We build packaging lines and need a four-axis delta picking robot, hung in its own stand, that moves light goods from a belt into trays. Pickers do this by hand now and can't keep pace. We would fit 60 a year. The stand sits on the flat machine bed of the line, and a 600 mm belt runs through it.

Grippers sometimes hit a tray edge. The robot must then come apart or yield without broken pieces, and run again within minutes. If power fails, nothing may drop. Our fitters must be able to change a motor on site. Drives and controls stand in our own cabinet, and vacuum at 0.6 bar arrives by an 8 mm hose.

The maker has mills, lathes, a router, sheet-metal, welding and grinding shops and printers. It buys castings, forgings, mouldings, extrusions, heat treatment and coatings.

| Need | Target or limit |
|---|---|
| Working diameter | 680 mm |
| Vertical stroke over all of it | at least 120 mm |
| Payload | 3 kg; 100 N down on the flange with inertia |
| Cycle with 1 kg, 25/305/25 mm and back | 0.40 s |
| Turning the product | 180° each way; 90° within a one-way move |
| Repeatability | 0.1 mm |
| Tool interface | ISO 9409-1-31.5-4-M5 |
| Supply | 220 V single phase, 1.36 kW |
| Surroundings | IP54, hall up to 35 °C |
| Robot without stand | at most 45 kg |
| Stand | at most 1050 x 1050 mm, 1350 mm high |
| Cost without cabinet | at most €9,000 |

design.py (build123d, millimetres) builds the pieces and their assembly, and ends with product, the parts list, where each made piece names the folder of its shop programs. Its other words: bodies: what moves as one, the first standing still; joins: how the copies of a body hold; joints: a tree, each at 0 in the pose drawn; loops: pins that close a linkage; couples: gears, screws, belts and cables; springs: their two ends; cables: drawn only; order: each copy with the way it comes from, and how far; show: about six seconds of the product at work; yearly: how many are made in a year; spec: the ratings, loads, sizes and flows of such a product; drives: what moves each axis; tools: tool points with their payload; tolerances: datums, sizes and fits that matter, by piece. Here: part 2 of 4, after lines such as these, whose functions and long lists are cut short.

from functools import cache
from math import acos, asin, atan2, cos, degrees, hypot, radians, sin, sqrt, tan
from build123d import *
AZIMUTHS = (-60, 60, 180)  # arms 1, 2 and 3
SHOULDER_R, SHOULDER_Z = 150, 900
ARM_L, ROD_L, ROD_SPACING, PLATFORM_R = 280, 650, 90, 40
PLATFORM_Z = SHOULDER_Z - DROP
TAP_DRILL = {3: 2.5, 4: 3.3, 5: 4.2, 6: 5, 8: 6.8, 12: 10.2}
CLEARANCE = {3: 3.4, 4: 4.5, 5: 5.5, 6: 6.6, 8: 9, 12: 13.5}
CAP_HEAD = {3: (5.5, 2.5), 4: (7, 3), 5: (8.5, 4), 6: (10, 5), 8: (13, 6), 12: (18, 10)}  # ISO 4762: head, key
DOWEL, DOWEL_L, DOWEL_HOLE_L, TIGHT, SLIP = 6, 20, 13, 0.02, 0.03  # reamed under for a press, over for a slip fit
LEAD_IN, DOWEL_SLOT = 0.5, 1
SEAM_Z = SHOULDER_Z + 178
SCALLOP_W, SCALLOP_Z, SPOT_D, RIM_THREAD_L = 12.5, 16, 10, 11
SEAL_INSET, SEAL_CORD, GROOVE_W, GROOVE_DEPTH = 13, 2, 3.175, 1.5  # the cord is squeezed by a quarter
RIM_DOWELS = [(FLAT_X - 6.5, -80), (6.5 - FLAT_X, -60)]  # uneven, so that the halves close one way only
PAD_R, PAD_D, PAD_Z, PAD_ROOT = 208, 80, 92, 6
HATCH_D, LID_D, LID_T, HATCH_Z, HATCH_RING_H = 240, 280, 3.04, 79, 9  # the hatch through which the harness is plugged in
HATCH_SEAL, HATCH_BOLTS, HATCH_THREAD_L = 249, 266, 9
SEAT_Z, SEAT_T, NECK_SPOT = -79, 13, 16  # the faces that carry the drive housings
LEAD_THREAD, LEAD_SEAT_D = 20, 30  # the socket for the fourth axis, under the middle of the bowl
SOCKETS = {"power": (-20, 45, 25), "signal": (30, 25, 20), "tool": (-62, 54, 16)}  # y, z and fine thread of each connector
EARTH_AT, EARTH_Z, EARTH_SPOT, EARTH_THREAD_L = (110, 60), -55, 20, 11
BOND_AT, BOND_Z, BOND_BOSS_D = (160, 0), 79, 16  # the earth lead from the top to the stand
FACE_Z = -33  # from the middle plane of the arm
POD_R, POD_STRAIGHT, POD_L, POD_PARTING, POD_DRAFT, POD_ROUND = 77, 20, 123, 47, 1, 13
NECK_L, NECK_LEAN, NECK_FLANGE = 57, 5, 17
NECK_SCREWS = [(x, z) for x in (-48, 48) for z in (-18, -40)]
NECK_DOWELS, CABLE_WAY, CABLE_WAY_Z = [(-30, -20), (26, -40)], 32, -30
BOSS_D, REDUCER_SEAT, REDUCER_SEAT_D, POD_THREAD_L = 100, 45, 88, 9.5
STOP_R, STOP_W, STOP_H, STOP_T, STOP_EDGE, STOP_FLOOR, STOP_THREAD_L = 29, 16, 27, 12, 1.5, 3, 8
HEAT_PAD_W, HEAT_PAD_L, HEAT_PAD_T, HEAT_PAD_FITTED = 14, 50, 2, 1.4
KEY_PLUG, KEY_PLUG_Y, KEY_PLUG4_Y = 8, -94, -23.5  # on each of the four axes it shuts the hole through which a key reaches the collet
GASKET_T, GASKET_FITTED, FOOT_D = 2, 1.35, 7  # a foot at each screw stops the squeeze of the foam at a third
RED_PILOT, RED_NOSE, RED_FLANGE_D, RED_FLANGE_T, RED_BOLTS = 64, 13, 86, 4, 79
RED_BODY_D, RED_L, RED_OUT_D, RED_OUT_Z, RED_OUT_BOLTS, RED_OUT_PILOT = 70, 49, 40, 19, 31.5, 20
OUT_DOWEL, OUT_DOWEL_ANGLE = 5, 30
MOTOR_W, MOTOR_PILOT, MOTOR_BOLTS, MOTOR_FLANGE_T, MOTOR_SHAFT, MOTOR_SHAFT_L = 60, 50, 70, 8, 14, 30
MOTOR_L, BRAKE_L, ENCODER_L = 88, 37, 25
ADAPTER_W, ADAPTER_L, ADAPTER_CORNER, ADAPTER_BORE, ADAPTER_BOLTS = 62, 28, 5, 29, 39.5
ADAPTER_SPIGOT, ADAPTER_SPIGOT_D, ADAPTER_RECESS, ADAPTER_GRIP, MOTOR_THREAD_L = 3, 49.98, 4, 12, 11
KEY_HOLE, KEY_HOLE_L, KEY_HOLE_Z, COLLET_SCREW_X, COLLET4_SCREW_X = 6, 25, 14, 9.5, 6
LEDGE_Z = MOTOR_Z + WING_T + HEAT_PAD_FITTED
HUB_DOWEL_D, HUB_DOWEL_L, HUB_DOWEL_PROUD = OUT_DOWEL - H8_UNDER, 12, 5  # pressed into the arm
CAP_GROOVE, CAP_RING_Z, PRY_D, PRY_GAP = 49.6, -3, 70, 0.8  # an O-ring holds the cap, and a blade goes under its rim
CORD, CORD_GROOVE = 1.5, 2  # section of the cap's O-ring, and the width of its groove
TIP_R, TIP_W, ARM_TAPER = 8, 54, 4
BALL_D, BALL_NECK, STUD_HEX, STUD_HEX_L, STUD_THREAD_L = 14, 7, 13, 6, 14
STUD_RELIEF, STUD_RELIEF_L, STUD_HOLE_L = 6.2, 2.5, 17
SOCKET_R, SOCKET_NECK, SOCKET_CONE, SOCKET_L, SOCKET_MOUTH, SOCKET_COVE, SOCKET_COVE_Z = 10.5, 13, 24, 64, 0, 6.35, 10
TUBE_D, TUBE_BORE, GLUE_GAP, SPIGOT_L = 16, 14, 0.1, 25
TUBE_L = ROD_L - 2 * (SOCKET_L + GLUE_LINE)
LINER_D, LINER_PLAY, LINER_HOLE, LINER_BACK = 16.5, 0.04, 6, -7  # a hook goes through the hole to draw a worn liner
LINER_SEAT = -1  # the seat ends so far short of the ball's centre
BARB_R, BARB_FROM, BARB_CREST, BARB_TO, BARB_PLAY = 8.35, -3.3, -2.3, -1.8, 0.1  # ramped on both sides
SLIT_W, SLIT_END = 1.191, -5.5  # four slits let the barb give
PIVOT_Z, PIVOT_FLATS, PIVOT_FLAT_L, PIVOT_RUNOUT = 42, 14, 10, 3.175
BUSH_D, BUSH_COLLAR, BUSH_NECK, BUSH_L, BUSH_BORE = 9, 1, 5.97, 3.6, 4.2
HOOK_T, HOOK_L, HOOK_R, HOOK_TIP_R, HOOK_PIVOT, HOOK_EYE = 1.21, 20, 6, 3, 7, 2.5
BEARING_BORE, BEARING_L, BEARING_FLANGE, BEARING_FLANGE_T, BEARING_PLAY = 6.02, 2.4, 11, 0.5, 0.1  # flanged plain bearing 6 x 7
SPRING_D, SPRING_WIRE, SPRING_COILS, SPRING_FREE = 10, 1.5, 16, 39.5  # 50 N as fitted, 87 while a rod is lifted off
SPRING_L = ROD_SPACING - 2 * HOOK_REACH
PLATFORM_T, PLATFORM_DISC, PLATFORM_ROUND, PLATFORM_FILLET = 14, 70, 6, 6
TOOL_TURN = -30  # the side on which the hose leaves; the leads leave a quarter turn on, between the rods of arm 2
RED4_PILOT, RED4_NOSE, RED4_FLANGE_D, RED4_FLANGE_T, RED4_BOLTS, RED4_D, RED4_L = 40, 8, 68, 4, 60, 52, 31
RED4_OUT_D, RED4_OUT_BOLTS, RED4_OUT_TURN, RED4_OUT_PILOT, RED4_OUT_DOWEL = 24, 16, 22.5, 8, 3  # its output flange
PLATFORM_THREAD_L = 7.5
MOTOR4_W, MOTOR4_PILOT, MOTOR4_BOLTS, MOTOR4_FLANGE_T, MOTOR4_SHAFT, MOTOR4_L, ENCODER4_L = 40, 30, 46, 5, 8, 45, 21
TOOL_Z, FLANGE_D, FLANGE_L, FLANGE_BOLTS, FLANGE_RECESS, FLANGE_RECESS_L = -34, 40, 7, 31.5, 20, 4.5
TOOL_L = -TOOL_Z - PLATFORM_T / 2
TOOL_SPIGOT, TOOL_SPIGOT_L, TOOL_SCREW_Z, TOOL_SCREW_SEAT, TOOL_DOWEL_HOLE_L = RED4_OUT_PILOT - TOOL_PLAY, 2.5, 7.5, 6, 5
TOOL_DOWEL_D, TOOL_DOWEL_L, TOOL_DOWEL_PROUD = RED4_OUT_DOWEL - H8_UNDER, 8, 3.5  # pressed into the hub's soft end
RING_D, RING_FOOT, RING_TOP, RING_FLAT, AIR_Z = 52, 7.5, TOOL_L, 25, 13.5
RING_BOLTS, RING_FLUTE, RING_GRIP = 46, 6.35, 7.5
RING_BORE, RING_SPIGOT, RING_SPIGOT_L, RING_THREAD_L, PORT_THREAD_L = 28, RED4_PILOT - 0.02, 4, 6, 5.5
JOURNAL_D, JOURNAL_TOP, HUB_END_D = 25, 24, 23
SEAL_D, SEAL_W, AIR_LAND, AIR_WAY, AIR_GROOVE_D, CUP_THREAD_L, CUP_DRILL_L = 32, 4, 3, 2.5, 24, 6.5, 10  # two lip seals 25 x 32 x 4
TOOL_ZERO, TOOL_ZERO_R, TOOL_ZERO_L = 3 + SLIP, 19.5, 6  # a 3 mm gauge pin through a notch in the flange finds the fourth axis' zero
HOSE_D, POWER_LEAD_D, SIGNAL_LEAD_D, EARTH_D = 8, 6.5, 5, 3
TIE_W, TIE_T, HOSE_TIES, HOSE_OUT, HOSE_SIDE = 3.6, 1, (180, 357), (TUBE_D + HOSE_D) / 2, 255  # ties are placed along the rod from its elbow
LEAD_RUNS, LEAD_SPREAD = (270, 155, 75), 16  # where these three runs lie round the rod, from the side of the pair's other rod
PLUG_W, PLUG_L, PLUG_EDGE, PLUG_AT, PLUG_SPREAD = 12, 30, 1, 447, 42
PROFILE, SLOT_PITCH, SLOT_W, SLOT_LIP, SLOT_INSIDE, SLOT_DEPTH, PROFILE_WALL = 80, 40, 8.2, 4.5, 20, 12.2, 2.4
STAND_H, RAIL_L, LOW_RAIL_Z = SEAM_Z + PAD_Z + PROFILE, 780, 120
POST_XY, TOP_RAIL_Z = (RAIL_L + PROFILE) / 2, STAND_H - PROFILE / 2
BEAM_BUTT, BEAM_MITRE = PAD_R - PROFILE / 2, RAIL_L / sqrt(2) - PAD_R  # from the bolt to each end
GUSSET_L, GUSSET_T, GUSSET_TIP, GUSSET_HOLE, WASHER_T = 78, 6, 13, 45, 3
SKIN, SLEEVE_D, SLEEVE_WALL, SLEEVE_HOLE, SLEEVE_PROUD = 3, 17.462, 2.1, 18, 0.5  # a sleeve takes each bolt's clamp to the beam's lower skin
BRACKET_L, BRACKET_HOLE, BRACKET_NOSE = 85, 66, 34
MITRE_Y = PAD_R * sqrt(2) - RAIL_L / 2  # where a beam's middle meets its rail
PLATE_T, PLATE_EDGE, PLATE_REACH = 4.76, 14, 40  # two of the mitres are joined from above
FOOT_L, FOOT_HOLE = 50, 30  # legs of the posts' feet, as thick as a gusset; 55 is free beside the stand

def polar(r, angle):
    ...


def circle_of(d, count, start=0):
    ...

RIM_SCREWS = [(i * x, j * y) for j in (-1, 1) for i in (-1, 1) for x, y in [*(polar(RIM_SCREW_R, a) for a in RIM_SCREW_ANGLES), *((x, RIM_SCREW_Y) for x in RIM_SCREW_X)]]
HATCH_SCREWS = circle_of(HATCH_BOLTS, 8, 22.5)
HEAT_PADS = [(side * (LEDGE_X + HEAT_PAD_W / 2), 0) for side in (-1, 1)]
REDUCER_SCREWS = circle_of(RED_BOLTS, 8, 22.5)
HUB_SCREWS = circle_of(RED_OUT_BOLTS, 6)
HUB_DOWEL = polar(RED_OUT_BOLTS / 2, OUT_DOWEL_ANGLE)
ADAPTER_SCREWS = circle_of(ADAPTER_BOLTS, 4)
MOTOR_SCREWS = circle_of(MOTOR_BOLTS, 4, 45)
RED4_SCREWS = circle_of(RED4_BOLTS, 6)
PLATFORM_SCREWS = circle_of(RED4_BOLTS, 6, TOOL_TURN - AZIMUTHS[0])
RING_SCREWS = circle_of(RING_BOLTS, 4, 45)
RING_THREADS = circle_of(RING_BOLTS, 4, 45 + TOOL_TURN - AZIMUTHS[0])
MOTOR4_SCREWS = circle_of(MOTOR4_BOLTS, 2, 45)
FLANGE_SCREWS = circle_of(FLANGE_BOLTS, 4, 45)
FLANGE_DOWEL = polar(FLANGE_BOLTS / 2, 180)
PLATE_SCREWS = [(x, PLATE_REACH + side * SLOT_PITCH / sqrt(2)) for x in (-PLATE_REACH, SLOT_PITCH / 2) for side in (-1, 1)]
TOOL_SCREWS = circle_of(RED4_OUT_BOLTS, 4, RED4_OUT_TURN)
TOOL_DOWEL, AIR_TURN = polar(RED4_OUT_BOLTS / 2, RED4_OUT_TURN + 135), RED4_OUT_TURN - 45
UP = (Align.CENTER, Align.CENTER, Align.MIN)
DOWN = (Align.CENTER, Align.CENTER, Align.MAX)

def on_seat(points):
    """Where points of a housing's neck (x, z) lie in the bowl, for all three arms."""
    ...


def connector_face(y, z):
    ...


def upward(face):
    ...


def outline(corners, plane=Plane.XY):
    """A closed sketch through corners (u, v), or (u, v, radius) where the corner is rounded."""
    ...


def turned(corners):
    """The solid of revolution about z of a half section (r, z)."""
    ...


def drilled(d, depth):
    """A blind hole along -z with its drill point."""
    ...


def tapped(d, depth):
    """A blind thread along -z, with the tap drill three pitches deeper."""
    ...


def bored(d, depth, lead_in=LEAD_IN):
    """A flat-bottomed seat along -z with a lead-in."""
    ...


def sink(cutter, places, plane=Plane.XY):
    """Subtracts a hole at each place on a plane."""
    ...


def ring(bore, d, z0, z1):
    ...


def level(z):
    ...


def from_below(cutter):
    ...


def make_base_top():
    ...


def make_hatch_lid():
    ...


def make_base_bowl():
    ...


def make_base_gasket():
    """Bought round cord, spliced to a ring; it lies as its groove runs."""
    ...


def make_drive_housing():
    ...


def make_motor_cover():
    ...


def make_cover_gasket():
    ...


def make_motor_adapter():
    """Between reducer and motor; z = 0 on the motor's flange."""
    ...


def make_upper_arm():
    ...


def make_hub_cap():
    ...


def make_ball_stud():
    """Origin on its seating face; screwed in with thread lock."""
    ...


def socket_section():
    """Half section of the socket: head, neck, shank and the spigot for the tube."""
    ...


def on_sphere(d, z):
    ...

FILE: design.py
def make_socket():
    """Origin at the ball's centre, z along the rod, the mouth toward +x."""
    section, groove = Plane.XZ * socket_section(), ring(BALL_D, 2 * (BARB_R + BARB_PLAY), BARB_FROM, BARB_TO)
    with BuildPart() as socket:
        revolve(section, Axis.Z)
        with BuildSketch(Plane.XZ):
            with Locations((SOCKET_MOUTH, 0)):
                RectangleRounded(4 * SOCKET_COVE, 2 * (SOCKET_COVE_Z + SOCKET_COVE), SOCKET_COVE, align=(Align.MIN, Align.CENTER))
        extrude(amount=SOCKET_R, both=True, mode=Mode.SUBTRACT)
        Sphere(LINER_D / 2, rotation=(0, 90, 0), mode=Mode.SUBTRACT)
        add(Rot(0, 90, 0) * groove, mode=Mode.SUBTRACT)
        with BuildSketch(Plane.YZ):
            with Locations(*[(side * (PIVOT_FLATS / 2 + PIVOT_RUNOUT), PIVOT_Z) for side in (-1, 1)]):
                SlotCenterToCenter(PIVOT_FLAT_L, 2 * PIVOT_RUNOUT, rotation=90)
        extrude(amount=TUBE_D, both=True, mode=Mode.SUBTRACT)
        sink(bored(4, TUBE_D, 0), [(0, PIVOT_Z)], Plane.XZ.offset(TUBE_D / 2))
    return socket.part


# The liner's seat runs out in a cone that is tangent to the ball
LINER_BORE = BALL_D + LINER_PLAY
LINER_EDGE = on_sphere(LINER_BORE, LINER_SEAT)
LINER_MOUTH = (LINER_EDGE[0] - (SOCKET_MOUTH - LINER_SEAT) * LINER_SEAT / LINER_EDGE[0], SOCKET_MOUTH)
LINER_BARB = [on_sphere(LINER_D, BARB_TO), (BARB_R, BARB_CREST), on_sphere(LINER_D, BARB_FROM)]


def make_socket_liner():
    """Origin at the ball's centre, the mouth toward +z."""
    rim, back, hole = on_sphere(LINER_D, SOCKET_MOUTH), on_sphere(LINER_D, LINER_BACK), (LINER_HOLE / 2, -on_sphere(LINER_BORE, LINER_HOLE / 2)[0])
    with BuildPart() as liner:
        with BuildSketch(Plane.XZ):
            with BuildLine():
                Polyline(LINER_EDGE, LINER_MOUTH, rim)
                RadiusArc(rim, LINER_BARB[0], LINER_D / 2)
                Polyline(LINER_BARB)
                RadiusArc(LINER_BARB[-1], back, LINER_D / 2)
                Polyline(back, (LINER_HOLE / 2, LINER_BACK), hole)
                RadiusArc(hole, LINER_EDGE, -LINER_BORE / 2)
            make_face()
        revolve(axis=Axis.Z)
        with BuildSketch(level(SLIT_END)):
            Rectangle(2 * LINER_D, SLIT_W)
            Rectangle(SLIT_W, 2 * LINER_D)
        extrude(amount=-SLIT_END, mode=Mode.SUBTRACT)
    return liner.part


def make_carbon_tube():
    with BuildPart() as tube:
        with BuildSketch():
            Circle(TUBE_D / 2)
            Circle(TUBE_BORE / 2, mode=Mode.SUBTRACT)
        extrude(amount=TUBE_L)
    return tube.part


def make_hook_bush():
    with BuildPart() as bush:
        add(turned([(BUSH_BORE / 2, 0), (BUSH_D / 2, 0), (BUSH_D / 2, BUSH_COLLAR), (BUSH_NECK / 2, BUSH_COLLAR), (BUSH_NECK / 2, BUSH_L), (BUSH_BORE / 2, BUSH_L)]))
    return bush.part


def hook_outline():
    """A leaf from the pivot's round to the eye's."""
    lean = 90 - degrees(asin((HOOK_R - HOOK_TIP_R) / HOOK_L))
    with BuildSketch() as sketch:
        with BuildLine():
            heel = CenterArc((0, 0), HOOK_R, lean, 360 - 2 * lean)
            tip = CenterArc((HOOK_L, 0), HOOK_TIP_R, -lean, 2 * lean)
            Line(heel @ 1, tip @ 0)
            Line(tip @ 1, heel @ 0)
        make_face()
    return sketch.face()


def make_hook_plate():
    leaf = hook_outline()
    with BuildPart() as plate:
        extrude(leaf, HOOK_T, dir=(0, 0, 1))
        sink(bored(HOOK_PIVOT, HOOK_T, 0), [(0, 0)], level(HOOK_T))
        sink(bored(HOOK_EYE, HOOK_T, 0), [(HOOK_L, 0)], level(HOOK_T))
    return plate.part


def make_hook_bearing():
    """z = 0 under its flange; it is 0.04 over the hole before it is pressed in."""
    r, end = HOOK_PIVOT / 2 + 0.02, BEARING_FLANGE_T - BEARING_L
    with BuildPart() as bearing:
        add(turned([(BEARING_BORE / 2, end), (r - 0.2, end), (r, end + 0.3), (r, 0), (BEARING_FLANGE / 2, 0), (BEARING_FLANGE / 2, BEARING_FLANGE_T),
                (BEARING_BORE / 2, BEARING_FLANGE_T)]))
    return bearing.part


def make_spring():
    return ring(SPRING_D - 2 * SPRING_WIRE, SPRING_D, 0, SPRING_L)


# ================================================================ platform and tool hub
def platform_outline():
    with BuildSketch() as sketch:
        Circle(PLATFORM_DISC / 2)
        with PolarLocations(0, 3):
            Rectangle(PLATFORM_R + PLATFORM_T / 2, TIP_W, align=(Align.MIN, Align.CENTER))
        fillet([v for v in sketch.vertices() if hypot(v.X, v.Y) < PLATFORM_R], PLATFORM_FILLET)
    return sketch.face()


def stud_faces():
    """The six faces of the platform that the studs screw into."""
    return [Plane((Rot(0, 0, a) * Pos(PLATFORM_R, side * TIP_W / 2)).position, x_dir=(0, 0, 1), z_dir=Vector(0, side).rotate(Axis.Z, a)) for a in (0, 120, 240)
            for side in (-1, 1)]


def make_platform():
    plan, top = platform_outline(), PLATFORM_T / 2
    with BuildPart() as platform:
        extrude(plan, top, both=True)
        fillet([e for e in platform.edges().filter_by(GeomType.LINE) if abs(e.length - TIP_W) < 0.01], PLATFORM_ROUND)
        sink(bored(RED4_PILOT + SLIP, top), [(0, 0)], level(top))  # one bore centres the reducer and the air ring
        sink(from_below(bored(RED4_PILOT + SLIP, top)), [(0, 0)], level(-top))
        sink(from_below(tapped(3, RING_THREAD_L)), RING_THREADS, level(-top))
        sink(tapped(3, PLATFORM_THREAD_L), PLATFORM_SCREWS, level(top))
        for face in stud_faces():
            sink(tapped(8, STUD_HOLE_L), [(0, 0)], face)
    return platform.part


def radial_face(r, angle, z):
    return Plane((*polar(r, angle), z), x_dir=(0, 0, 1), z_dir=(*polar(1, angle), 0))


# The cross hole lies in a ramped groove, so that it can't cut the lower seal as the hub goes in
AIR_GROOVE = [(JOURNAL_D / 2, AIR_Z - 2.2), (AIR_GROOVE_D / 2, AIR_Z - 1.3), (AIR_GROOVE_D / 2, AIR_Z + 1.3), (JOURNAL_D / 2, AIR_Z + 2.2)]
TOOL_END = TOOL_L + TOOL_SPIGOT_L
TOOL_SECTION = [(0, 0), (FLANGE_D / 2 - LEAD_IN, 0), (FLANGE_D / 2, LEAD_IN), (FLANGE_D / 2, FLANGE_L), (JOURNAL_D / 2, FLANGE_L, 0.5), *AIR_GROOVE,
        (JOURNAL_D / 2, JOURNAL_TOP), (HUB_END_D / 2, TOOL_L), (TOOL_SPIGOT / 2, TOOL_L), (TOOL_SPIGOT / 2, TOOL_END - LEAD_IN), (TOOL_SPIGOT / 2 - LEAD_IN, TOOL_END),
        (0, TOOL_END)]
RING_SECTION = [(0, RING_FOOT), (RING_D / 2 - 1, RING_FOOT), (RING_D / 2, RING_FOOT + 1), (RING_D / 2, RING_TOP), (RING_SPIGOT / 2, RING_TOP),
        (RING_SPIGOT / 2, RING_TOP + RING_SPIGOT_L - LEAD_IN), (RING_SPIGOT / 2 - LEAD_IN, RING_TOP + RING_SPIGOT_L), (0, RING_TOP + RING_SPIGOT_L)]
SEAL_SEATS = (AIR_Z - AIR_LAND / 2, AIR_Z + AIR_LAND / 2)


def make_tool_hub():
    """Four screws, a spigot and a dowel hold it on the reducer's output flange."""
    with BuildPart() as hub:
        add(turned(TOOL_SECTION))
        sink(from_below(bored(FLANGE_RECESS, FLANGE_RECESS_L)), [(0, 0)])  # ISO 9409-1-31.5-4-M5
        sink(bored(5, FLANGE_L, 0), [*FLANGE_SCREWS, FLANGE_DOWEL], level(FLANGE_L))
        sink(bored(TOOL_SCREW_SEAT, TOOL_SCREW_Z, 0), TOOL_SCREWS, level(TOOL_SCREW_Z))
        sink(bored(CLEARANCE[3], TOOL_L, 0), TOOL_SCREWS, level(TOOL_L))
        sink(drilled(TOOL_DOWEL_D - TIGHT, TOOL_DOWEL_HOLE_L), [TOOL_DOWEL], level(TOOL_L))
        sink(from_below(bored(5, CUP_THREAD_L, 0)), [(0, 0)], level(FLANGE_RECESS_L))  # air way to the cup
        sink(from_below(drilled(TAP_DRILL[5], CUP_DRILL_L)), [(0, 0)], level(FLANGE_RECESS_L))
        sink(drilled(AIR_WAY, JOURNAL_D / 2), [(0, 0)], radial_face(JOURNAL_D / 2, AIR_TURN, AIR_Z))
        with BuildSketch():
            with Locations((0, TOOL_ZERO_R + TOOL_ZERO / 2)):
                SlotCenterToCenter(TOOL_ZERO, TOOL_ZERO, rotation=90)
        extrude(amount=FLANGE_L, mode=Mode.SUBTRACT)
    return hub.part


def make_air_ring():
    """z = 0 on the tool face; the vacuum draws a lip seal against each side of the land that the port opens in."""
    end = RING_TOP + RING_SPIGOT_L
    with BuildPart() as air:
        add(turned(RING_SECTION))
        sink(bored(RING_BORE, end, 0), [(0, 0)], level(end))
        sink(from_below(bored(SEAL_D, SEAL_SEATS[0] - RING_FOOT)), [(0, 0)], level(RING_FOOT))
        sink(bored(SEAL_D, end - SEAL_SEATS[1]), [(0, 0)], level(end))
        sink(from_below(drilled(TOOL_ZERO, TOOL_ZERO_L)), [(0, TOOL_ZERO_R)], level(RING_FOOT))
        with BuildSketch(level(RING_TOP - RING_GRIP)):
            with PolarLocations(RING_BOLTS / 2 + 5, 4, 45):
                SlotCenterToCenter(10, RING_FLUTE)
            with Locations((RING_FLAT, 0)):
                Rectangle(5, RING_D / 2, align=(Align.MIN, Align.CENTER))
        extrude(amount=-RING_TOP, mode=Mode.SUBTRACT)
        sink(bored(CLEARANCE[3], RING_GRIP, 0), RING_SCREWS, level(RING_TOP))
        port = radial_face(RING_FLAT, 0, AIR_Z)
        sink(tapped(5, PORT_THREAD_L), [(0, 0)], port)
        sink(drilled(AIR_WAY, RING_FLAT - RING_BORE / 2 + 1), [(0, 0)], port)
    return air.part


# ================================================================ stand
def profile_section():
    """Corners of the profile's outline, and of its voids."""
    half, w, wide = PROFILE / 2, SLOT_W / 2, SLOT_INSIDE / 2
    slot = [(-w, 0), (-w, SLOT_LIP), (-wide, SLOT_LIP), (-wide, SLOT_LIP + 2.5), (-w - 0.7, SLOT_DEPTH)]
    slot += [(-u, v) for u, v in slot[::-1]]
    side = [(1.5 - half, -half), *[(c + u, v - half) for c in (-SLOT_PITCH / 2, SLOT_PITCH / 2) for u, v in slot], (half - 1.5, -half)]
    core, web = half - SLOT_DEPTH - PROFILE_WALL, SLOT_PITCH / 2 - 6.5
    neck, out = SLOT_PITCH / 2 - wide - PROFILE_WALL, half - SKIN
    cross = [(-web, -web), (-web, -core), (-neck, neck - web - core), (-neck, -out), (neck, -out), (neck, neck - web - core), (web, -core)]
    corner = half - PROFILE_WALL, SLOT_PITCH / 2 + wide + PROFILE_WALL
    quarters = lambda points: [[tuple(round(c, 2) for c in tuple(Vector(*p).rotate(Axis.Z, a))[:2]) for p in points] for a in range(0, 360, 90)]
    voids = [sum(quarters(cross), []), *quarters([(SLOT_PITCH / 2 + x, SLOT_PITCH / 2 + y) for x, y in circle_of(7, 12)]),
            *quarters([(corner[i], corner[j]) for i, j in ((0, 0), (1, 0), (1, 1), (0, 1))])]
    return sum(quarters(side), []), voids


def profile(start, end):
    rim, voids = profile_section()
    section = Face(Wire.make_polygon(rim), [Wire.make_polygon(v) for v in voids])
    with BuildPart() as bar:
        extrude(Pos(0, 0, start) * section, end - start, dir=(0, 0, 1))
    return bar.part


def make_post():
    return profile(0, STAND_H)


def make_rail():
    return profile(-RAIL_L / 2, RAIL_L / 2)


def make_beam():
    """Origin on the robot's bolt, z along the beam, y up."""
    bar = profile(-BEAM_BUTT, BEAM_MITRE + PROFILE)
    with BuildPart() as beam:
        add(bar)
        split(bisect_by=Plane((0, 0, BEAM_MITRE), z_dir=(1, 0, 1)), keep=Keep.BOTTOM)
        top = Plane.ZX.offset(PROFILE / 2)
        sink(bored(CLEARANCE[12], PROFILE, 0), [(0, 0)], top)
        sink(bored(SLEEVE_HOLE, PROFILE - SKIN, 0), [(0, 0)], top)
    return beam.part


SLEEVE_L = PROFILE - SKIN + SLEEVE_PROUD


def make_beam_sleeve():
    return ring(SLEEVE_D - 2 * SLEEVE_WALL, SLEEVE_D, 0, SLEEVE_L)


def make_joining_plate():
    """Origin on the middle of a mitre; two screws go into the beam, two into the rail."""
    with BuildPart() as plate:
        with BuildSketch():
            with Locations(((SLOT_PITCH / 2 - PLATE_REACH) / 2, PLATE_REACH)):
                RectangleRounded(PLATE_REACH + SLOT_PITCH / 2 + 2 * PLATE_EDGE, SLOT_PITCH * sqrt(2) + 2 * PLATE_EDGE, 6)
            with Locations(*PLATE_SCREWS):
                Circle(CLEARANCE[8] / 2, mode=Mode.SUBTRACT)
        extrude(amount=PLATE_T)
    return plate.part


def make_gusset():
    """Bought corner bracket; its backs lie on x = 0 and y = 0."""
    tip = [(GUSSET_L, 0), (GUSSET_L, GUSSET_TIP, 4), (GUSSET_L - 8, GUSSET_TIP)]
    with BuildPart() as gusset:
        extrude(outline([(0, 0, 4), *tip, *((y, x, *r) for x, y, *r in tip[::-1])]), GUSSET_L / 2, both=True)
        with Locations((GUSSET_T, GUSSET_T, 0)):
            Box(GUSSET_L, GUSSET_L, GUSSET_L - 8, align=(Align.MIN, Align.MIN, Align.CENTER), mode=Mode.SUBTRACT)
        for place in bracket_holes(90, GUSSET_HOLE):
            add(place * Pos(0, 0, GUSSET_T) * bored(CLEARANCE[8], GUSSET_T, 0), mode=Mode.SUBTRACT)
    return gusset.part


def bracket_holes(angle, distance):
    """The four holes of a bracket on its backs, z toward the screw's head, x along the slot."""
    return [Plane((*polar(distance, a), z), x_dir=(*polar(1, a), 0), z_dir=(*polar(1, a + turn), 0)).location for a, turn in ((0, 90), (angle, -90))
            for z in (-SLOT_PITCH / 2, SLOT_PITCH / 2)]


def make_angle_bracket():
    """Bought 45 degree bracket; its backs lie on y = 0 and 45 degrees from it."""
    leg = [(BRACKET_NOSE, 0), (BRACKET_L, 0), (BRACKET_L, GUSSET_T), (BRACKET_NOSE + 8, GUSSET_T)]
    other = [tuple(Vector(x, -y).rotate(Axis.Z, 45))[:2] for x, y in leg[::-1]]
    with BuildPart() as bracket:
        extrude(outline(leg + other), GUSSET_L / 2, both=True)
        for place in bracket_holes(45, BRACKET_HOLE):
            add(place * Pos(0, 0, GUSSET_T) * bored(CLEARANCE[8], GUSSET_T, 0), mode=Mode.SUBTRACT)
    return bracket.part


def make_post_foot():
    """Sawn from angle; its backs lie on the bed (x = 0) and on the post (y = 0). An M12 screw holds it to the bed, which isn't drawn."""
    with BuildPart() as foot:
        extrude(outline([(0, 0), (FOOT_L, 0), (FOOT_L, GUSSET_T), (GUSSET_T, GUSSET_T), (GUSSET_T, FOOT_L), (0, FOOT_L)]), PROFILE / 2, both=True)
        for place in bracket_holes(90, FOOT_HOLE)[:2]:
            add(place * Pos(0, 0, GUSSET_T) * bored(CLEARANCE[8], GUSSET_T, 0), mode=Mode.SUBTRACT)
        sink(bored(CLEARANCE[12], GUSSET_T, 0), [(0, 0)], Plane((GUSSET_T, FOOT_HOLE, 0), z_dir=(1, 0, 0)))
    return foot.part


SLOT_NUT_T = 7


def make_slot_nut():
    """For slot 8; z = 0 on the face of the profile."""
    w, wide, low = SLOT_W / 2 - 0.2, SLOT_INSIDE / 2 - 0.4, -SLOT_LIP - SLOT_NUT_T
    side = [(w, -2), (w, -SLOT_LIP), (wide, -SLOT_LIP), (wide, -SLOT_LIP - 2.2), (w + 0.9, low)]
    with BuildPart() as nut:
        extrude(outline(side + [(-u, v) for u, v in side[::-1]], Plane.YZ), 10, both=True)
        sink(bored(8, -low, 0), [(0, 0)])
        with Locations((7, 0, 2 - SLOT_DEPTH)):
            Sphere(2)  # the spring ball, on the floor of the slot
    return nut.part


# ================================================================ bought drives
def make_reducer_housing():
    with BuildPart() as housing:
        add(turned([(27.5, RED_NOSE), (RED_PILOT / 2 - 0.5, RED_NOSE), (RED_PILOT / 2 - 0.01, RED_NOSE - 0.5), (RED_PILOT / 2 - 0.01, 0), (RED_FLANGE_D / 2, 0),
                (RED_FLANGE_D / 2, -RED_FLANGE_T), (RED_BODY_D / 2, -RED_FLANGE_T), (RED_BODY_D / 2, -RED_L), (MOTOR_PILOT / 2, -RED_L),
                (MOTOR_PILOT / 2, ADAPTER_SPIGOT - RED_L), (10.1, ADAPTER_SPIGOT - RED_L), (10.1, -34), (24, -34), (24, -12), (27.5, -12)]))
        sink(bored(CLEARANCE[4], RED_FLANGE_T, 0), REDUCER_SCREWS)
        sink(from_below(bored(4, 10, 0)), ADAPTER_SCREWS, level(ADAPTER_SPIGOT - RED_L))
    return housing.part


def make_reducer_output():
    """Planet carrier and output flange in one."""
    r = RED_OUT_D / 2
    with BuildPart() as output:
        add(turned([(0, RED_OUT_Z - 6), (RED_OUT_PILOT / 2, RED_OUT_Z - 6), (RED_OUT_PILOT / 2, RED_OUT_Z), (r, RED_OUT_Z), (r, -12), (23.5, -12), (23.5, -33),
                (6, -33), (6, -14), (0, -14)]))
        sink(bored(5, 9, 0), HUB_SCREWS, level(RED_OUT_Z))
        sink(bored(OUT_DOWEL, 6, 0), [HUB_DOWEL], level(RED_OUT_Z))
    return output.part


def make_reducer_seal():
    """Shaft seal 40 x 55 x 5, as wide as it is before its lip is spread."""
    lip = RED_OUT_D / 2 - 0.7
    return turned([(lip, 2), (lip + 1.5, 0), (27.7, 0), (27.7, 5), (lip + 1.5, 5), (lip, 3)])


def collet_screw(x, z):
    """Under the head of a collet's screw, which crosses the slit at y = 0."""
    return Plane.XZ.offset(3).location * Pos(x, z)

def slit_collet(x, z, z0, z1):
    with Locations((10, 0, z0)):
        Box(20, 1, z1 - z0, align=UP, mode=Mode.SUBTRACT)
    add([collet_screw(x, z) * cutter for cutter in (from_below(bored(5.8, 12, 0)), bored(CLEARANCE[3], 3, 0), bored(3, 16, 0))], mode=Mode.SUBTRACT)


def collet_thread(x, z):
    return thread(3, (x, 0.5, z), (x, 8, z))


COLLET_Z, COLLET4_Z = KEY_HOLE_Z - RED_L - ADAPTER_L, RED4_L - 9
KEY_FACE4 = Plane((COLLET4_SCREW_X, KEY_PLUG4_Y, COLLET4_Z), z_dir=(0, -1, 0))


def make_reducer_input():
    """Sun gear with the collet that grips the motor's shaft."""
    end = -RED_L - ADAPTER_L + MOTOR_SHAFT_L + 1
    with BuildPart() as sun:
        add(turned([(0, -15), (5.5, -15), (5.5, -35), (10, -35), (10, end - 6), (13.5, end - 6), (13.5, end - 22), (MOTOR_SHAFT / 2, end - 22),
                (MOTOR_SHAFT / 2, end), (0, end)]))
        slit_collet(COLLET_SCREW_X, COLLET_Z, end - 22, end - 6)
    return sun.part


def motor_frame(width, bolts, z0, z1, groove):
    """A length of square motor frame, its corners grooved for the flange screws."""
    with BuildPart() as frame:
        with BuildSketch(level(z0)):
            RectangleRounded(width, width, width / 12)
            if groove:
                with Locations(*circle_of(bolts + 2 * groove, 4, 45)):
                    Circle(2 * groove, mode=Mode.SUBTRACT)
        extrude(amount=z1 - z0)
    return frame.part


def make_servo_case():
    body, flange = motor_frame(MOTOR_W, MOTOR_BOLTS, -MOTOR_L, -MOTOR_FLANGE_T, 5), motor_frame(MOTOR_W, MOTOR_BOLTS, -MOTOR_FLANGE_T, 0, 0)
    with BuildPart() as case:
        add([body, flange])
        Cylinder(MOTOR_PILOT / 2, ADAPTER_SPIGOT, align=UP)
        add(turned([(0, 3), (8, 3), (8, -2), (17.5, -2), (17.5, -13), (27.5, -13), (27.5, -78), (14, -78), (14, -86), (7, -86), (7, -MOTOR_L), (0, -MOTOR_L)]),
                mode=Mode.SUBTRACT)
        sink(bored(CLEARANCE[5], MOTOR_FLANGE_T, 0), MOTOR_SCREWS)
        with Locations((POWER_PLUG[0], MOTOR_W / 2, POWER_PLUG[2] - 10)):
            Box(18, 16, 20, align=(Align.CENTER, Align.MIN, Align.CENTER))  # keyed power and brake socket
    return case.part


POWER_PLUG, ENCODER_PLUG = (0, MOTOR_W / 2 + 9, -66), (0, MOTOR_W / 2 + 8, -MOTOR_L - BRAKE_L - 3)


def make_servo_stator():
    with BuildPart() as stator:
        add(turned([(15.5, -22), (18, -22), (18, -15), (25, -15), (25, -22), (27.5, -22), (27.5, -69), (25, -69), (25, -76), (18, -76), (18, -69), (15.5, -69)]))
    return stator.part


def make_servo_rotor():
    end = -MOTOR_L - BRAKE_L - 12
    with BuildPart() as rotor:
        add(turned([(0, MOTOR_SHAFT_L), (MOTOR_SHAFT / 2 - 0.5, MOTOR_SHAFT_L), (MOTOR_SHAFT / 2, MOTOR_SHAFT_L - 0.5), (MOTOR_SHAFT / 2, 0), (7.5, 0), (7.5, -13),
                (9.5, -13), (9.5, -22), (15, -22), (15, -69), (8, -69), (8, -78), (6, -78), (6, end + 14), (4, end + 14), (4, end), (0, end)]))
    return rotor.part


def make_servo_brake():
    body = motor_frame(MOTOR_W, MOTOR_BOLTS, -MOTOR_L - BRAKE_L, -MOTOR_L, 5)
    with BuildPart() as brake:
        add(body)
        sink(bored(13, BRAKE_L, 0), [(0, 0)], level(-MOTOR_L))
    return brake.part


def make_servo_encoder():
    top = -MOTOR_L - BRAKE_L
    body = motor_frame(MOTOR_W, MOTOR_BOLTS, top - ENCODER_L, top, 5)
    with BuildPart() as encoder:
        add(body)
        sink(bored(9, 13, 0), [(0, 0)], level(top))
        with Locations((ENCODER_PLUG[0], MOTOR_W / 2, ENCODER_PLUG[2] - 9)):
            Box(16, 14, 18, align=(Align.CENTER, Align.MIN, Align.CENTER))  # keyed encoder socket
    return encoder.part


RED4_BEARING_D, RED4_OUT_Z = 35, -PLATFORM_T


def make_tool_reducer_housing():
    """z = 0 on the platform."""
    lip, seat = RED4_OUT_D / 2 + 0.3, RED4_BEARING_D / 2
    with BuildPart() as housing:
        add(turned([(lip, -RED4_NOSE), (RED4_PILOT / 2 - 0.5, -RED4_NOSE), (RED4_PILOT / 2, 0.5 - RED4_NOSE), (RED4_PILOT / 2, 0),
                (RED4_FLANGE_D / 2, 0), (RED4_FLANGE_D / 2, RED4_FLANGE_T), (RED4_D / 2, RED4_FLANGE_T), (RED4_D / 2, RED4_L - 1), (RED4_D / 2 - 1, RED4_L),
                (MOTOR4_PILOT / 2, RED4_L), (MOTOR4_PILOT / 2, RED4_L - 3), (11.2, RED4_L - 3), (11.2, 10), (17, 10), (17, 0), (seat, 0), (seat, 1 - RED4_NOSE),
                (lip, 1 - RED4_NOSE)]))
        sink(bored(CLEARANCE[3], RED4_FLANGE_T, 0), RED4_SCREWS, level(RED4_FLANGE_T))
        sink(bored(4, 9, 0), MOTOR4_SCREWS, level(RED4_L))
        add(collet_screw(COLLET4_SCREW_X, COLLET4_Z) * from_below(bored(KEY_HOLE, RED4_D / 2, 0)), mode=Mode.SUBTRACT)
        sink(bored(KEY_PLUG, KEY_PLUG + 4, 0), [(0, 0)], KEY_FACE4.offset(4))
    return housing.part


def make_tool_reducer_output():
    """Planet carrier and output flange in one."""
    r, face = RED4_OUT_D / 2, level(RED4_OUT_Z)
    with BuildPart() as output:
        add(turned([(0, RED4_OUT_Z), (r, RED4_OUT_Z), (r, 0.05), (16.5, 0.05), (16.5, 9.95), (6.5, 9.95), (6.5, 2), (0, 2)]))
        sink(from_below(bored(RED4_OUT_PILOT, TOOL_SPIGOT_L + 0.5, 0)), [(0, 0)], face)
        sink(from_below(bored(3, 7, 0)), TOOL_SCREWS, face)
        sink(from_below(bored(RED4_OUT_DOWEL, 4, 0)), [TOOL_DOWEL], face)
    return output.part


def make_tool_reducer_input():
    with BuildPart() as sun:
        add(turned([(0, 2.5), (6, 2.5), (6, 10.5), (9.5, 10.5), (9.5, RED4_L - 4), (MOTOR4_SHAFT / 2, RED4_L - 4), (MOTOR4_SHAFT / 2, RED4_L - 25.5),
                (0, RED4_L - 25.5)]))
        slit_collet(COLLET4_SCREW_X, COLLET4_Z, RED4_L - 18, RED4_L - 4)
    return sun.part


OUTLET_Y, OUTLET_DROOP, BOOT_L, POWER_OUTLET_Z, SIGNAL_OUTLET_Z = MOTOR4_W / 2 + 6, 30, 12, MOTOR4_L - 14, MOTOR4_L + 9


def outlet_face(z):
    return Pos(0, OUTLET_Y, z) * Rot(-90 - OUTLET_DROOP, 0, 0)


def lead_outlet(d, z):
    """A lead is moulded into its outlet, and droops from it through a tapered boot."""
    with BuildPart() as outlet:
        with Locations(outlet_face(z)):
            Box(14, 12, 11, align=DOWN)
            Cone(d / 2 + 2, d / 2 + 0.5, BOOT_L, align=UP)
    return outlet.part


def make_tool_servo_case():
    """z = 0 on its flange, the shaft toward -z."""
    outlet = lead_outlet(POWER_LEAD_D, POWER_OUTLET_Z)
    body, flange = motor_frame(MOTOR4_W, MOTOR4_BOLTS, MOTOR4_FLANGE_T, MOTOR4_L, 4), motor_frame(MOTOR4_W, MOTOR4_BOLTS, 0, MOTOR4_FLANGE_T, 0)
    with BuildPart() as case:
        add([body, flange])
        Cylinder(MOTOR4_PILOT / 2, 2.5, align=DOWN)
        add(turned([(0, -2.5), (4.05, -2.5), (4.05, 5), (11, 5), (11, 41), (4.05, 41), (4.05, MOTOR4_L), (0, MOTOR4_L)]), mode=Mode.SUBTRACT)
        sink(bored(CLEARANCE[4], MOTOR4_FLANGE_T, 0), MOTOR4_SCREWS, level(MOTOR4_FLANGE_T))
        add(outlet)
    return case.part


def make_tool_servo_rotor():
    with BuildPart() as rotor:
        add(turned([(0, -25), (MOTOR4_SHAFT / 2, -25), (MOTOR4_SHAFT / 2, 5.05), (10.5, 5.05), (10.5, 40.95), (MOTOR4_SHAFT / 2, 40.95),
                (MOTOR4_SHAFT / 2, MOTOR4_L + 10), (0, MOTOR4_L + 10)]))
    return rotor.part


def make_tool_servo_encoder():
    top = MOTOR4_L + ENCODER4_L
    body, outlet = motor_frame(MOTOR4_W, MOTOR4_BOLTS, MOTOR4_L, top, 4), lead_outlet(SIGNAL_LEAD_D, SIGNAL_OUTLET_Z)
    with BuildPart() as encoder:
        add(body)
        chamfer(encoder.faces().sort_by(Axis.Z)[-1].edges(), 1)
        sink(bored(9, 11, 0), [(0, 0)], level(MOTOR4_L + 11))
        sink(bored(22, 0.4, 0), [(0, 0)], level(top))
        add(outlet)
    return encoder.part


# ================================================================ bought fittings and fasteners
def hexagon(af, z0, z1, mode=Mode.ADD):
    extrude(outline(circle_of(af / cos(radians(30)), 6), level(z0)), z1 - z0, mode=mode)


def shank(d, length):
    return [(0, -length), (0.38 * d, -length), (d / 2, 0.12 * d - length), (d / 2, 0)]


def make_cap_screw(d, length):
    head, key = CAP_HEAD[d]
    with BuildPart() as screw:
        add(turned([*shank(d, length), (head / 2, 0), (head / 2, 0.9 * d), (head / 2 - 0.1 * d, d), (0, d)]))
        hexagon(key, 0.45 * d, d, Mode.SUBTRACT)
    return screw.part


def make_button_screw(d, length):
    with BuildPart() as screw:
        add(turned([*shank(d, length), (0.95 * d, 0), (0.95 * d, 0.09 * d), (0.8 * d, 0.33 * d), (0.4 * d, 0.55 * d), (0, 0.55 * d)]))
        hexagon((d + 1) / 2, 0.22 * d, 0.55 * d, Mode.SUBTRACT)
    return screw.part


def make_screw_plug(d, length):
    with BuildPart() as plug:
        add(turned([*shank(d, length), (0, 0)]))
        hexagon(d / 2, -0.4 * d, 0, Mode.SUBTRACT)
    return plug.part


def make_dowel(d, length):
    with BuildPart() as dowel:
        Cylinder(d / 2, length, align=UP)
        chamfer(dowel.edges().filter_by(GeomType.CIRCLE), d / 10)
    return dowel.part


def make_stop_pad():
    """z = 0 on the dog's flank; its screw bears on a washer that is moulded in."""
    with BuildPart() as pad:
        Box(STOP_H, STOP_W, STOP_T, align=UP)
        fillet(pad.edges().filter_by(Axis.X), STOP_EDGE)
        sink(bored(CLEARANCE[3], STOP_T, 0), [(0, 0)], level(STOP_T))
        sink(bored(6.5, STOP_T - STOP_FLOOR, 0), [(0, 0)], level(STOP_T))
    return pad.part


def make_heat_pad():
    with BuildPart() as pad:
        Box(HEAT_PAD_W, HEAT_PAD_L, HEAT_PAD_T, align=DOWN)
    return pad.part


def make_lip_seal():
    """z = 0 on its back; as wide as it is before its lip is spread and its shell is pressed in."""
    lip, shell = JOURNAL_D / 2 - 0.3, SEAL_D / 2 + 0.1
    return turned([(lip + 1.3, 0), (shell - 0.4, 0), (shell, 0.6), (shell, SEAL_W), (shell - 1, SEAL_W), (shell - 1, 1), (lip + 1.8, 1), (lip + 0.7, SEAL_W - 0.5),
            (lip, SEAL_W - 0.9)])


def make_o_ring(bore, cord):
    with BuildPart() as seal:
        Torus((bore + cord) / 2, cord / 2)
    return seal.part


def make_cable_bush():
    """Slit, so that it goes round the leads once their plugs are through; z = 0 under its collar."""
    r, end = CABLE_WAY / 2 + 0.15, -SEAT_T - 2 - NECK_FLANGE
    with BuildPart() as bush:
        add(turned([(10, 2, 1), (r + 2.5, 2, 1), (r + 2.5, 0), (r, 0), (r, end), (10, end, 1)]))
    return bush.part


# Every connector is a feed-through with a keyed plug on each side, so that no lead is twisted or cut to fit or change it.
CONNECTOR_L, CONNECTOR_THREAD_L = {"power": 46, "signal": 42, "tool": 42}, 12
COUPLING, COUPLING_L = {25: 22, 20: 16, 16: 12}, 8  # the fine thread that a plug's ring draws up on
WALL_REACH, LEAD_REACH, HARNESS_PLUG_L = 34, 44, 24  # inside the base
LEAD_SOCKET_L, LEAD_CLAMP, LEAD_CLAMP_L, LEAD_BOOT_END = 14, 28, 7, 55


def feed_through(d, reach):
    """The half section of a connector's body in the wall and behind it."""
    return [(0, -reach), (COUPLING[d] / 2, -reach), (COUPLING[d] / 2, -CONNECTOR_THREAD_L), (d / 2, -CONNECTOR_THREAD_L), (d / 2, 0)]


def cable_clamp(d, z, length):
    """The saddle on a plug's tail, with an ear and a screw on each side along x."""
    with BuildPart() as clamp:
        with Locations((0, 0, z)):
            Cylinder(d / 2, length, align=UP)
            Box(d + 8, 6, length, align=UP)
        with Locations(*[(side * (d / 2 + 1.5), 0, z + length / 2) for side in (-1, 1)]):
            Cylinder(2.3, 10, rotation=(90, 0, 0))
    return clamp.part


def make_connector(kind):
    """With the cabinet cable's plug on it; z = 0 on the wall."""
    d, length = SOCKETS[kind][2], CONNECTOR_L[kind]
    r, clamp = d / 2, cable_clamp(d - 2, length - 7, 7)
    with BuildPart() as connector:
        add(turned([*feed_through(d, WALL_REACH), (r - 0.5, 0), (r - 0.5, 7), (r + 2, 7), (r + 2, 20), (r, 21), (r, length - 8), (r - 3, length - 4), (r - 3, length),
                (0, length)]))
        hexagon(d + 3, 0, 4)
        if kind == "power":
            add(Rot(0, 0, 90) * clamp)
    return connector.part


def make_lead_socket():
    """z = 0 on its seat under the bowl."""
    r = COUPLING[LEAD_THREAD] / 2
    with BuildPart() as socket:
        add(turned([*feed_through(LEAD_THREAD, LEAD_REACH), (r, 0), (r, LEAD_SOCKET_L), (0, LEAD_SOCKET_L)]))
        hexagon(LEAD_THREAD + 3, 0, 4)
    return socket.part


def make_harness_plug(d, length=HARNESS_PLUG_L):
    """z = 0 on the end of the connector that its ring is screwed onto."""
    r = COUPLING[d] / 2
    with BuildPart() as plug:
        add(turned([(0, 0), (r, 0), (r, -COUPLING_L), (r + 2.5, -COUPLING_L), (r + 2.5, 3), (r + 1, 4), (r + 1, length - 1), (r, length), (0, length)]))
    return plug.part


def make_lead_connector():
    """The plug of the fourth axis' leads, which its saddle grips through their boot."""
    body, clamp = make_harness_plug(LEAD_THREAD, LEAD_CLAMP - LEAD_SOCKET_L), cable_clamp(16, LEAD_CLAMP - LEAD_SOCKET_L, LEAD_CLAMP_L)
    with BuildPart() as plug:
        add([body, clamp])
    return plug.part


def make_lead_boot():
    return turned([(0, LEAD_CLAMP + LEAD_CLAMP_L), (7, LEAD_CLAMP + LEAD_CLAMP_L), (6.2, LEAD_BOOT_END), (0, LEAD_BOOT_END)])


LUG_T, TOOTHED_T = 1, 0.7


def make_earth_lug(d):
    with BuildPart() as lug:
        Cylinder(d, LUG_T, align=UP)
        with Locations((d + 4, 0, 0)):
            Box(12, 5, LUG_T, align=UP)
        with Locations((d + 7, 0, 0)):
            Box(9, 5, 4, align=UP)
        sink(bored(d + 0.4, LUG_T, 0), [(0, 0)], level(LUG_T))
    return lug.part


FITTING_L = 16


def make_air_fitting():
    with BuildPart() as fitting:
        add(turned([(1.25, -4), (2.5, -4), (2.5, 0), (4, 0), (4, 1), (6.5, 2), (6.5, FITTING_L - 3), (5.5, FITTING_L - 3), (5.5, FITTING_L), (HOSE_D / 2, FITTING_L),
                (HOSE_D / 2, 6), (1.25, 6)]))
        hexagon(13, 2, 5)
        sink(bored(2.5, 6, 0), [(0, 0)], level(6))
    return fitting.part


def make_suction_cup():
    """With its M5 stem; z = 0 on the stem's shoulder."""
    with BuildPart() as sucker:
        add(turned([(1.25, -4.5), (2.5, -4.5), (2.5, 0), (5, 0), (5, 12), (8.5, 14.5), (5.5, 17), (10.5, 23), (9.5, 23), (4, 17), (1.25, 16)]))
    return sucker.part


def on_tube(d, angle):
    """The centre of a hose or lead that lies on a carbon tube."""
    return polar((TUBE_D + d) / 2, angle)


def strand(run, side):
    """Centre and diameter of the power (1) or encoder (-1) lead in a run of the hank; they change sides at each fold."""
    d = POWER_LEAD_D if side > 0 else SIGNAL_LEAD_D
    return on_tube(d, LEAD_RUNS[run] + (-1) ** run * side * LEAD_SPREAD), d


def strands(*runs):
    return [strand(run, side) for run in runs for side in (-1, 1)]


def plug_corners():
    """The outer corners of both plugs, beside their latches."""
    x, y = TUBE_D / 2 + PLUG_W - PLUG_EDGE, PLUG_W / 2 - PLUG_EDGE
    return [(tuple(Vector(x, v).rotate(Axis.Z, LEAD_RUNS[0] + side * PLUG_SPREAD))[:2], 2 * PLUG_EDGE) for side in (-1, 1) for v in (-y, y)]


def make_cable_tie(beside, head):
    """Drawn tight round a carbon tube and what lies on it, each given by its centre and diameter; its head lies on the bare side, at an angle from x."""
    rounds = [(Vector(), TUBE_D)] + sorted(((Vector(*p), d) for p, d in beside), key=lambda c: (degrees(atan2(c[0].Y, c[0].X)) - head) % 360)

    def loop(grow):
        touches = []
        for (a, d), (b, e) in zip(rounds, rounds[1:] + rounds[:1]):
            out = (b - a).normalized().rotate(Axis.Z, -degrees(acos((d - e) / 2 / (b - a).length)))
            touches.append((a + out * (d / 2 + grow), b + out * (e / 2 + grow)))
        with BuildSketch() as sketch:
            with BuildLine():
                for (start, end), (onward, _) in zip(touches, touches[1:] + touches[:1]):
                    TangentArc(end, onward, tangent=Line(start, end) % 1)
            make_face()
        return upward(sketch.face())

    outside, inside = loop(TIE_T), loop(0)
    with BuildPart() as tie:
        extrude(outside, TIE_W / 2, both=True)
        with PolarLocations(TUBE_D / 2 + 2.5, 1, head):
            Box(4, 5, TIE_W + 1.4)
        extrude(inside, TIE_W, both=True, mode=Mode.SUBTRACT)
    return tie.part


def make_lead_plug():
    """A mated pair of keyed plugs in a lead."""
    with BuildPart() as plug:
        Box(PLUG_W, PLUG_W, PLUG_L)
        chamfer(plug.edges().filter_by(Axis.Z), PLUG_EDGE)
        with Locations((PLUG_W / 2, 0, 0)):
            Box(4, 5, PLUG_L / 2)
    return plug.part


# ================================================================ where things sit
def drive_frame(azimuth):
    """On a shoulder axis in the arm's middle plane: x outward, y up, z away from the motor."""
    return Rot(0, 0, azimuth) * Pos(SHOULDER_R, 0, SHOULDER_Z) * Rot(90, 0, 0)


def ball(azimuth, side, end):
    r, z = ((SHOULDER_R + ARM_L, SHOULDER_Z), (PLATFORM_R, PLATFORM_Z))[end]
    return Vector(r, side * ROD_SPACING / 2, z).rotate(Axis.Z, azimuth)


def socket_frame(azimuth, side, end):
    """On a ball: z along the rod, x toward the other rod of the pair."""
    here = ball(azimuth, side, end)
    return Plane(here, x_dir=ball(azimuth, -side, end) - here, z_dir=ball(azimuth, side, 1 - end) - here)


def pivot_frame(azimuth, side, end, face):
    """On a hook plate's pivot in the rod's axis: z toward the inner (-1) or outer (1) face of the pair."""
    rod = socket_frame(azimuth, side, end)
    return Plane(rod.origin + rod.z_dir * PIVOT_Z, x_dir=rod.x_dir, z_dir=socket_frame(azimuth, 1, 0).y_dir * -face)


FLIP = Rot(180, 0, 0)
DRIVES = [drive_frame(a) for a in AZIMUTHS]
HOUSINGS = [d * Pos(0, 0, FACE_Z) for d in DRIVES]
REDUCERS = [h * Pos(0, 0, -REDUCER_SEAT) for h in HOUSINGS]
MOTORS = [r * Pos(0, 0, -RED_L - ADAPTER_L) for r in REDUCERS]
COVERS = [h * Pos(0, 0, -POD_L - GASKET_FITTED) * FLIP for h in HOUSINGS]
BALLS = [(a, side, end) for a in AZIMUTHS for side in (-1, 1) for end in (0, 1)]
PIVOTS = [(*b, face) for b in BALLS for face in (-1, 1)]
LINKS = [(a, end, face) for a in AZIMUTHS for end in (0, 1) for face in (-1, 1)]
SEAM = Pos(0, 0, SEAM_Z)
PLATFORM = Pos(0, 0, PLATFORM_Z) * Rot(0, 0, TOOL_TURN)
TOOL_REDUCER = PLATFORM * Pos(0, 0, PLATFORM_T / 2)
TOOL_MOTOR = TOOL_REDUCER * Pos(0, 0, RED4_L)
TOOL = PLATFORM * Pos(0, 0, TOOL_Z)
LEAD_SOCKET = SEAM * Pos(0, 0, SEAT_Z) * FLIP
CONNECTORS = {kind: SEAM * connector_face(y, z).location for kind, (y, z, _) in SOCKETS.items()}
HARNESS = {**{kind: place * FLIP * Pos(0, 0, WALL_REACH) for kind, place in CONNECTORS.items()}, "lead": LEAD_SOCKET * FLIP * Pos(0, 0, LEAD_REACH)}
EARTHS = [SEAM * Pos(*EARTH_AT, EARTH_Z), SEAM * Pos(*BOND_AT, BOND_Z) * Rot(0, 0, 105)]
HOSE_ROD = socket_frame(AZIMUTHS[0], 1, 0).location * Rot(0, 0, HOSE_SIDE)
LEAD_ROD = socket_frame(AZIMUTHS[1], -1, 0).location
PLUGS = [LEAD_ROD * Rot(0, 0, LEAD_RUNS[0] + side * PLUG_SPREAD) * Pos((TUBE_D + PLUG_W) / 2, 0, PLUG_AT) for side in (1, -1)]
QUARTERS = [Rot(0, 0, a) for a in range(0, 360, 90)]
POSTS = [q * Pos(POST_XY, POST_XY) for q in QUARTERS]
RAILS = [q * Pos(POST_XY, 0, z) * Rot(90, 0, 0) for z, quarters in ((TOP_RAIL_Z, QUARTERS), (LOW_RAIL_Z, QUARTERS[::2])) for q in quarters]
BEAMS = [q * Rot(0, 0, 45) * Pos(PAD_R, 0, TOP_RAIL_Z) * Rot(90, 0, 0) for q in QUARTERS]
GUSSETS = [rail * Plane((0, -PROFILE / 2, end * RAIL_L / 2), x_dir=(0, 0, -end), z_dir=(-end, 0, 0)).location for rail in RAILS for end in (-1, 1)]
GUSSETS += [q * Rot(0, 0, 45) * Pos(BEAM_BUTT, BEAM_BUTT, TOP_RAIL_Z) * Rot(0, 0, 180) for q in QUARTERS]
BRACKETS = [q * Pos(RAIL_L / 2, MITRE_Y + PROFILE / sqrt(2), TOP_RAIL_Z) * Rot(0, 0, 90) for q in QUARTERS[1::2]]
PLATES = [q * Pos(RAIL_L / 2, MITRE_Y, STAND_H) for q in QUARTERS[::2]]
FEET = [q * Plane((POST_XY + PROFILE / 2, y, 0), x_dir=(0, 0, 1), z_dir=(0, 1, 0)).location for q in QUARTERS[::2] for y in (-POST_XY, POST_XY)]
PLATE_HOLES = [p * Pos(x, y) * Rot(0, 0, 90 if x > 0 else -45) for p in PLATES for x, y in PLATE_SCREWS]
STAND_EARTH = BEAMS[0] * Plane((-PROFILE / 2, -SLOT_PITCH / 2, 0), x_dir=(0, 0, 1), z_dir=(-1, 0, 0)).location
SPARE_NUTS = [RAILS[2] * Plane((PROFILE / 2, side * SLOT_PITCH / 2, z - RAIL_L / 2), x_dir=(0, 0, 1), z_dir=(1, 0, 0)).location for side in (-1, 1) for z in (15, 37)]
STAND_HOLES = [g * h for g in GUSSETS for h in bracket_holes(90, GUSSET_HOLE)] + [b * h for b in BRACKETS for h in bracket_holes(45, BRACKET_HOLE)]
STAND_HOLES += [f * h for f in FEET for h in bracket_holes(90, FOOT_HOLE)[:2]]
SLOT_NUTS = STAND_HOLES + PLATE_HOLES + [STAND_EARTH] + SPARE_NUTS

if __name__ == "__main__":
    housing, cover, gasket, adapter = make_drive_housing(), make_motor_cover(), make_cover_gasket(), make_motor_adapter()
    arm, cap, stud, socket, liner, tube = make_upper_arm(), make_hub_cap(), make_ball_stud(), make_socket(), make_socket_liner(), make_carbon_tube()
    bush, hook, spring, button, pad = make_hook_bush(), make_hook_plate(), make_spring(), make_button_screw(4, 10), make_stop_pad()
    hook_bearing, heat_pad, key_plug, sleeve = make_hook_bearing(), make_heat_pad(), make_screw_plug(KEY_PLUG, KEY_PLUG), make_beam_sleeve()
    post, rail, beam, gusset, bracket, slot_nut = make_post(), make_rail(), make_beam(), make_gusset(), make_angle_bracket(), make_slot_nut()
    joining_plate, foot = make_joining_plate(), make_post_foot()
    reducer, output, sun, bearing, seal = make_reducer_housing(), make_reducer_output(), make_reducer_input(), ring(RED_OUT_D + 0.04, 55, 0, 9), make_reducer_seal()
    case, stator, rotor, brake, encoder = make_servo_case(), make_servo_stator(), make_servo_rotor(), make_servo_brake(), make_servo_encoder()
    front_bearing, rear_bearing = ring(15.04, 35, -13, -2), ring(12.04, 28, -86, -78)
    m3x10, m4x12, m4x20, m5x16, m5x25 = make_cap_screw(3, 10), make_cap_screw(4, 12), make_cap_screw(4, 20), make_cap_screw(5, 16), make_cap_screw(5, 25)
    m8x16, m8x25, m12x100, washer = make_cap_screw(8, 16), make_cap_screw(8, 25), make_cap_screw(12, 100), ring(13, 37, 0, WASHER_T)
    m3x12, m3x25, m5x40, m5x10, cable_bush = make_cap_screw(3, 12), make_cap_screw(3, 25), make_cap_screw(5, 40), make_button_screw(5, 10), make_cable_bush()
    lug, toothed, m6x10 = make_earth_lug(6), ring(6.4, 11, 0, TOOTHED_T), make_cap_screw(6, 10)
    dowel, hub_dowel = make_dowel(DOWEL, DOWEL_L), make_dowel(HUB_DOWEL_D, HUB_DOWEL_L)
    cap_ring, air_seal = make_o_ring(CAP_GROOVE - 0.6, CORD), make_lip_seal()
    hose_tie, plug, bare_side = make_cable_tie([(on_tube(HOSE_D, 0), HOSE_D)], 90), make_lead_plug(), (LEAD_RUNS[0] + LEAD_RUNS[2] + 360) / 2
    assembly = Compound(children=[
        SEAM * make_base_top(),  # Base top-1
        SEAM * make_base_bowl(),  # Base bowl-1
        SEAM * Pos(0, 0, -GROOVE_DEPTH / 2) * make_base_gasket(),  # Base gasket-1
        SEAM * Pos(0, 0, HATCH_Z) * make_hatch_lid(),  # Hatch lid-1
        SEAM * Pos(0, 0, HATCH_Z - GROOVE_DEPTH / 2) * make_o_ring(HATCH_SEAL - SEAL_CORD, SEAL_CORD),  # Hatch seal-1
        *[SEAM * Pos(*p, HATCH_Z + LID_T) * m5x10 for p in HATCH_SCREWS],  # Hatch screw
        *[SEAM * Pos(*p, SCALLOP_Z) * m5x25 for p in RIM_SCREWS],  # Rim screw
        *[SEAM * Pos(*p, -DOWEL_L / 2) * dowel for p in RIM_DOWELS],  # Rim dowel
        *[SEAM * Pos(*p, SEAT_Z + SEAT_T) * m8x25 for p in on_seat(NECK_SCREWS)],  # Housing screw
        *[SEAM * Pos(*p, SEAT_Z - DOWEL_L / 2) * dowel for p in on_seat(NECK_DOWELS)],  # Housing dowel
        *[SEAM * Pos(*p, SEAT_Z + SEAT_T + 2) * cable_bush for p in on_seat([(0, CABLE_WAY_Z)])],  # Cable bush
        LEAD_SOCKET * make_lead_socket(),  # Lead socket-1
        LEAD_SOCKET * Pos(0, 0, LEAD_SOCKET_L) * make_lead_connector(),  # Lead connector-1
        LEAD_SOCKET * make_lead_boot(),  # Lead boot-1
        CONNECTORS["power"] * make_connector("power"),  # Power connector-1
        CONNECTORS["signal"] * make_connector("signal"),  # Signal connector-1
        CONNECTORS["tool"] * make_connector("tool"),  # Tool connector-1
        HARNESS["power"] * make_harness_plug(SOCKETS["power"][2]),  # Power harness plug-1
        HARNESS["signal"] * make_harness_plug(SOCKETS["signal"][2]),  # Signal harness plug-1
        HARNESS["tool"] * make_harness_plug(SOCKETS["tool"][2]),  # Tool harness plug-1
        HARNESS["lead"] * make_harness_plug(LEAD_THREAD),  # Lead harness plug-1
        *[e * lug for e in EARTHS],  # Earth lug
        *[e * Pos(0, 0, LUG_T) * toothed for e in EARTHS],  # Earth lock washer
        *[e * Pos(0, 0, LUG_T + TOOTHED_T) * m6x10 for e in EARTHS],  # Earth screw
        STAND_EARTH * ring(8.4, 15, 0, TOOTHED_T),  # Stand earth washer-1
        STAND_EARTH * Pos(0, 0, TOOTHED_T) * make_earth_lug(8),  # Stand earth lug-1
        STAND_EARTH * Pos(0, 0, TOOTHED_T + LUG_T) * make_cap_screw(8, 12),  # Stand earth screw-1
        *[h * housing for h in HOUSINGS],  # Drive housing
        *[h * Pos(*p, LEDGE_Z) * heat_pad for h in HOUSINGS for p in HEAT_PADS],  # Heat pad
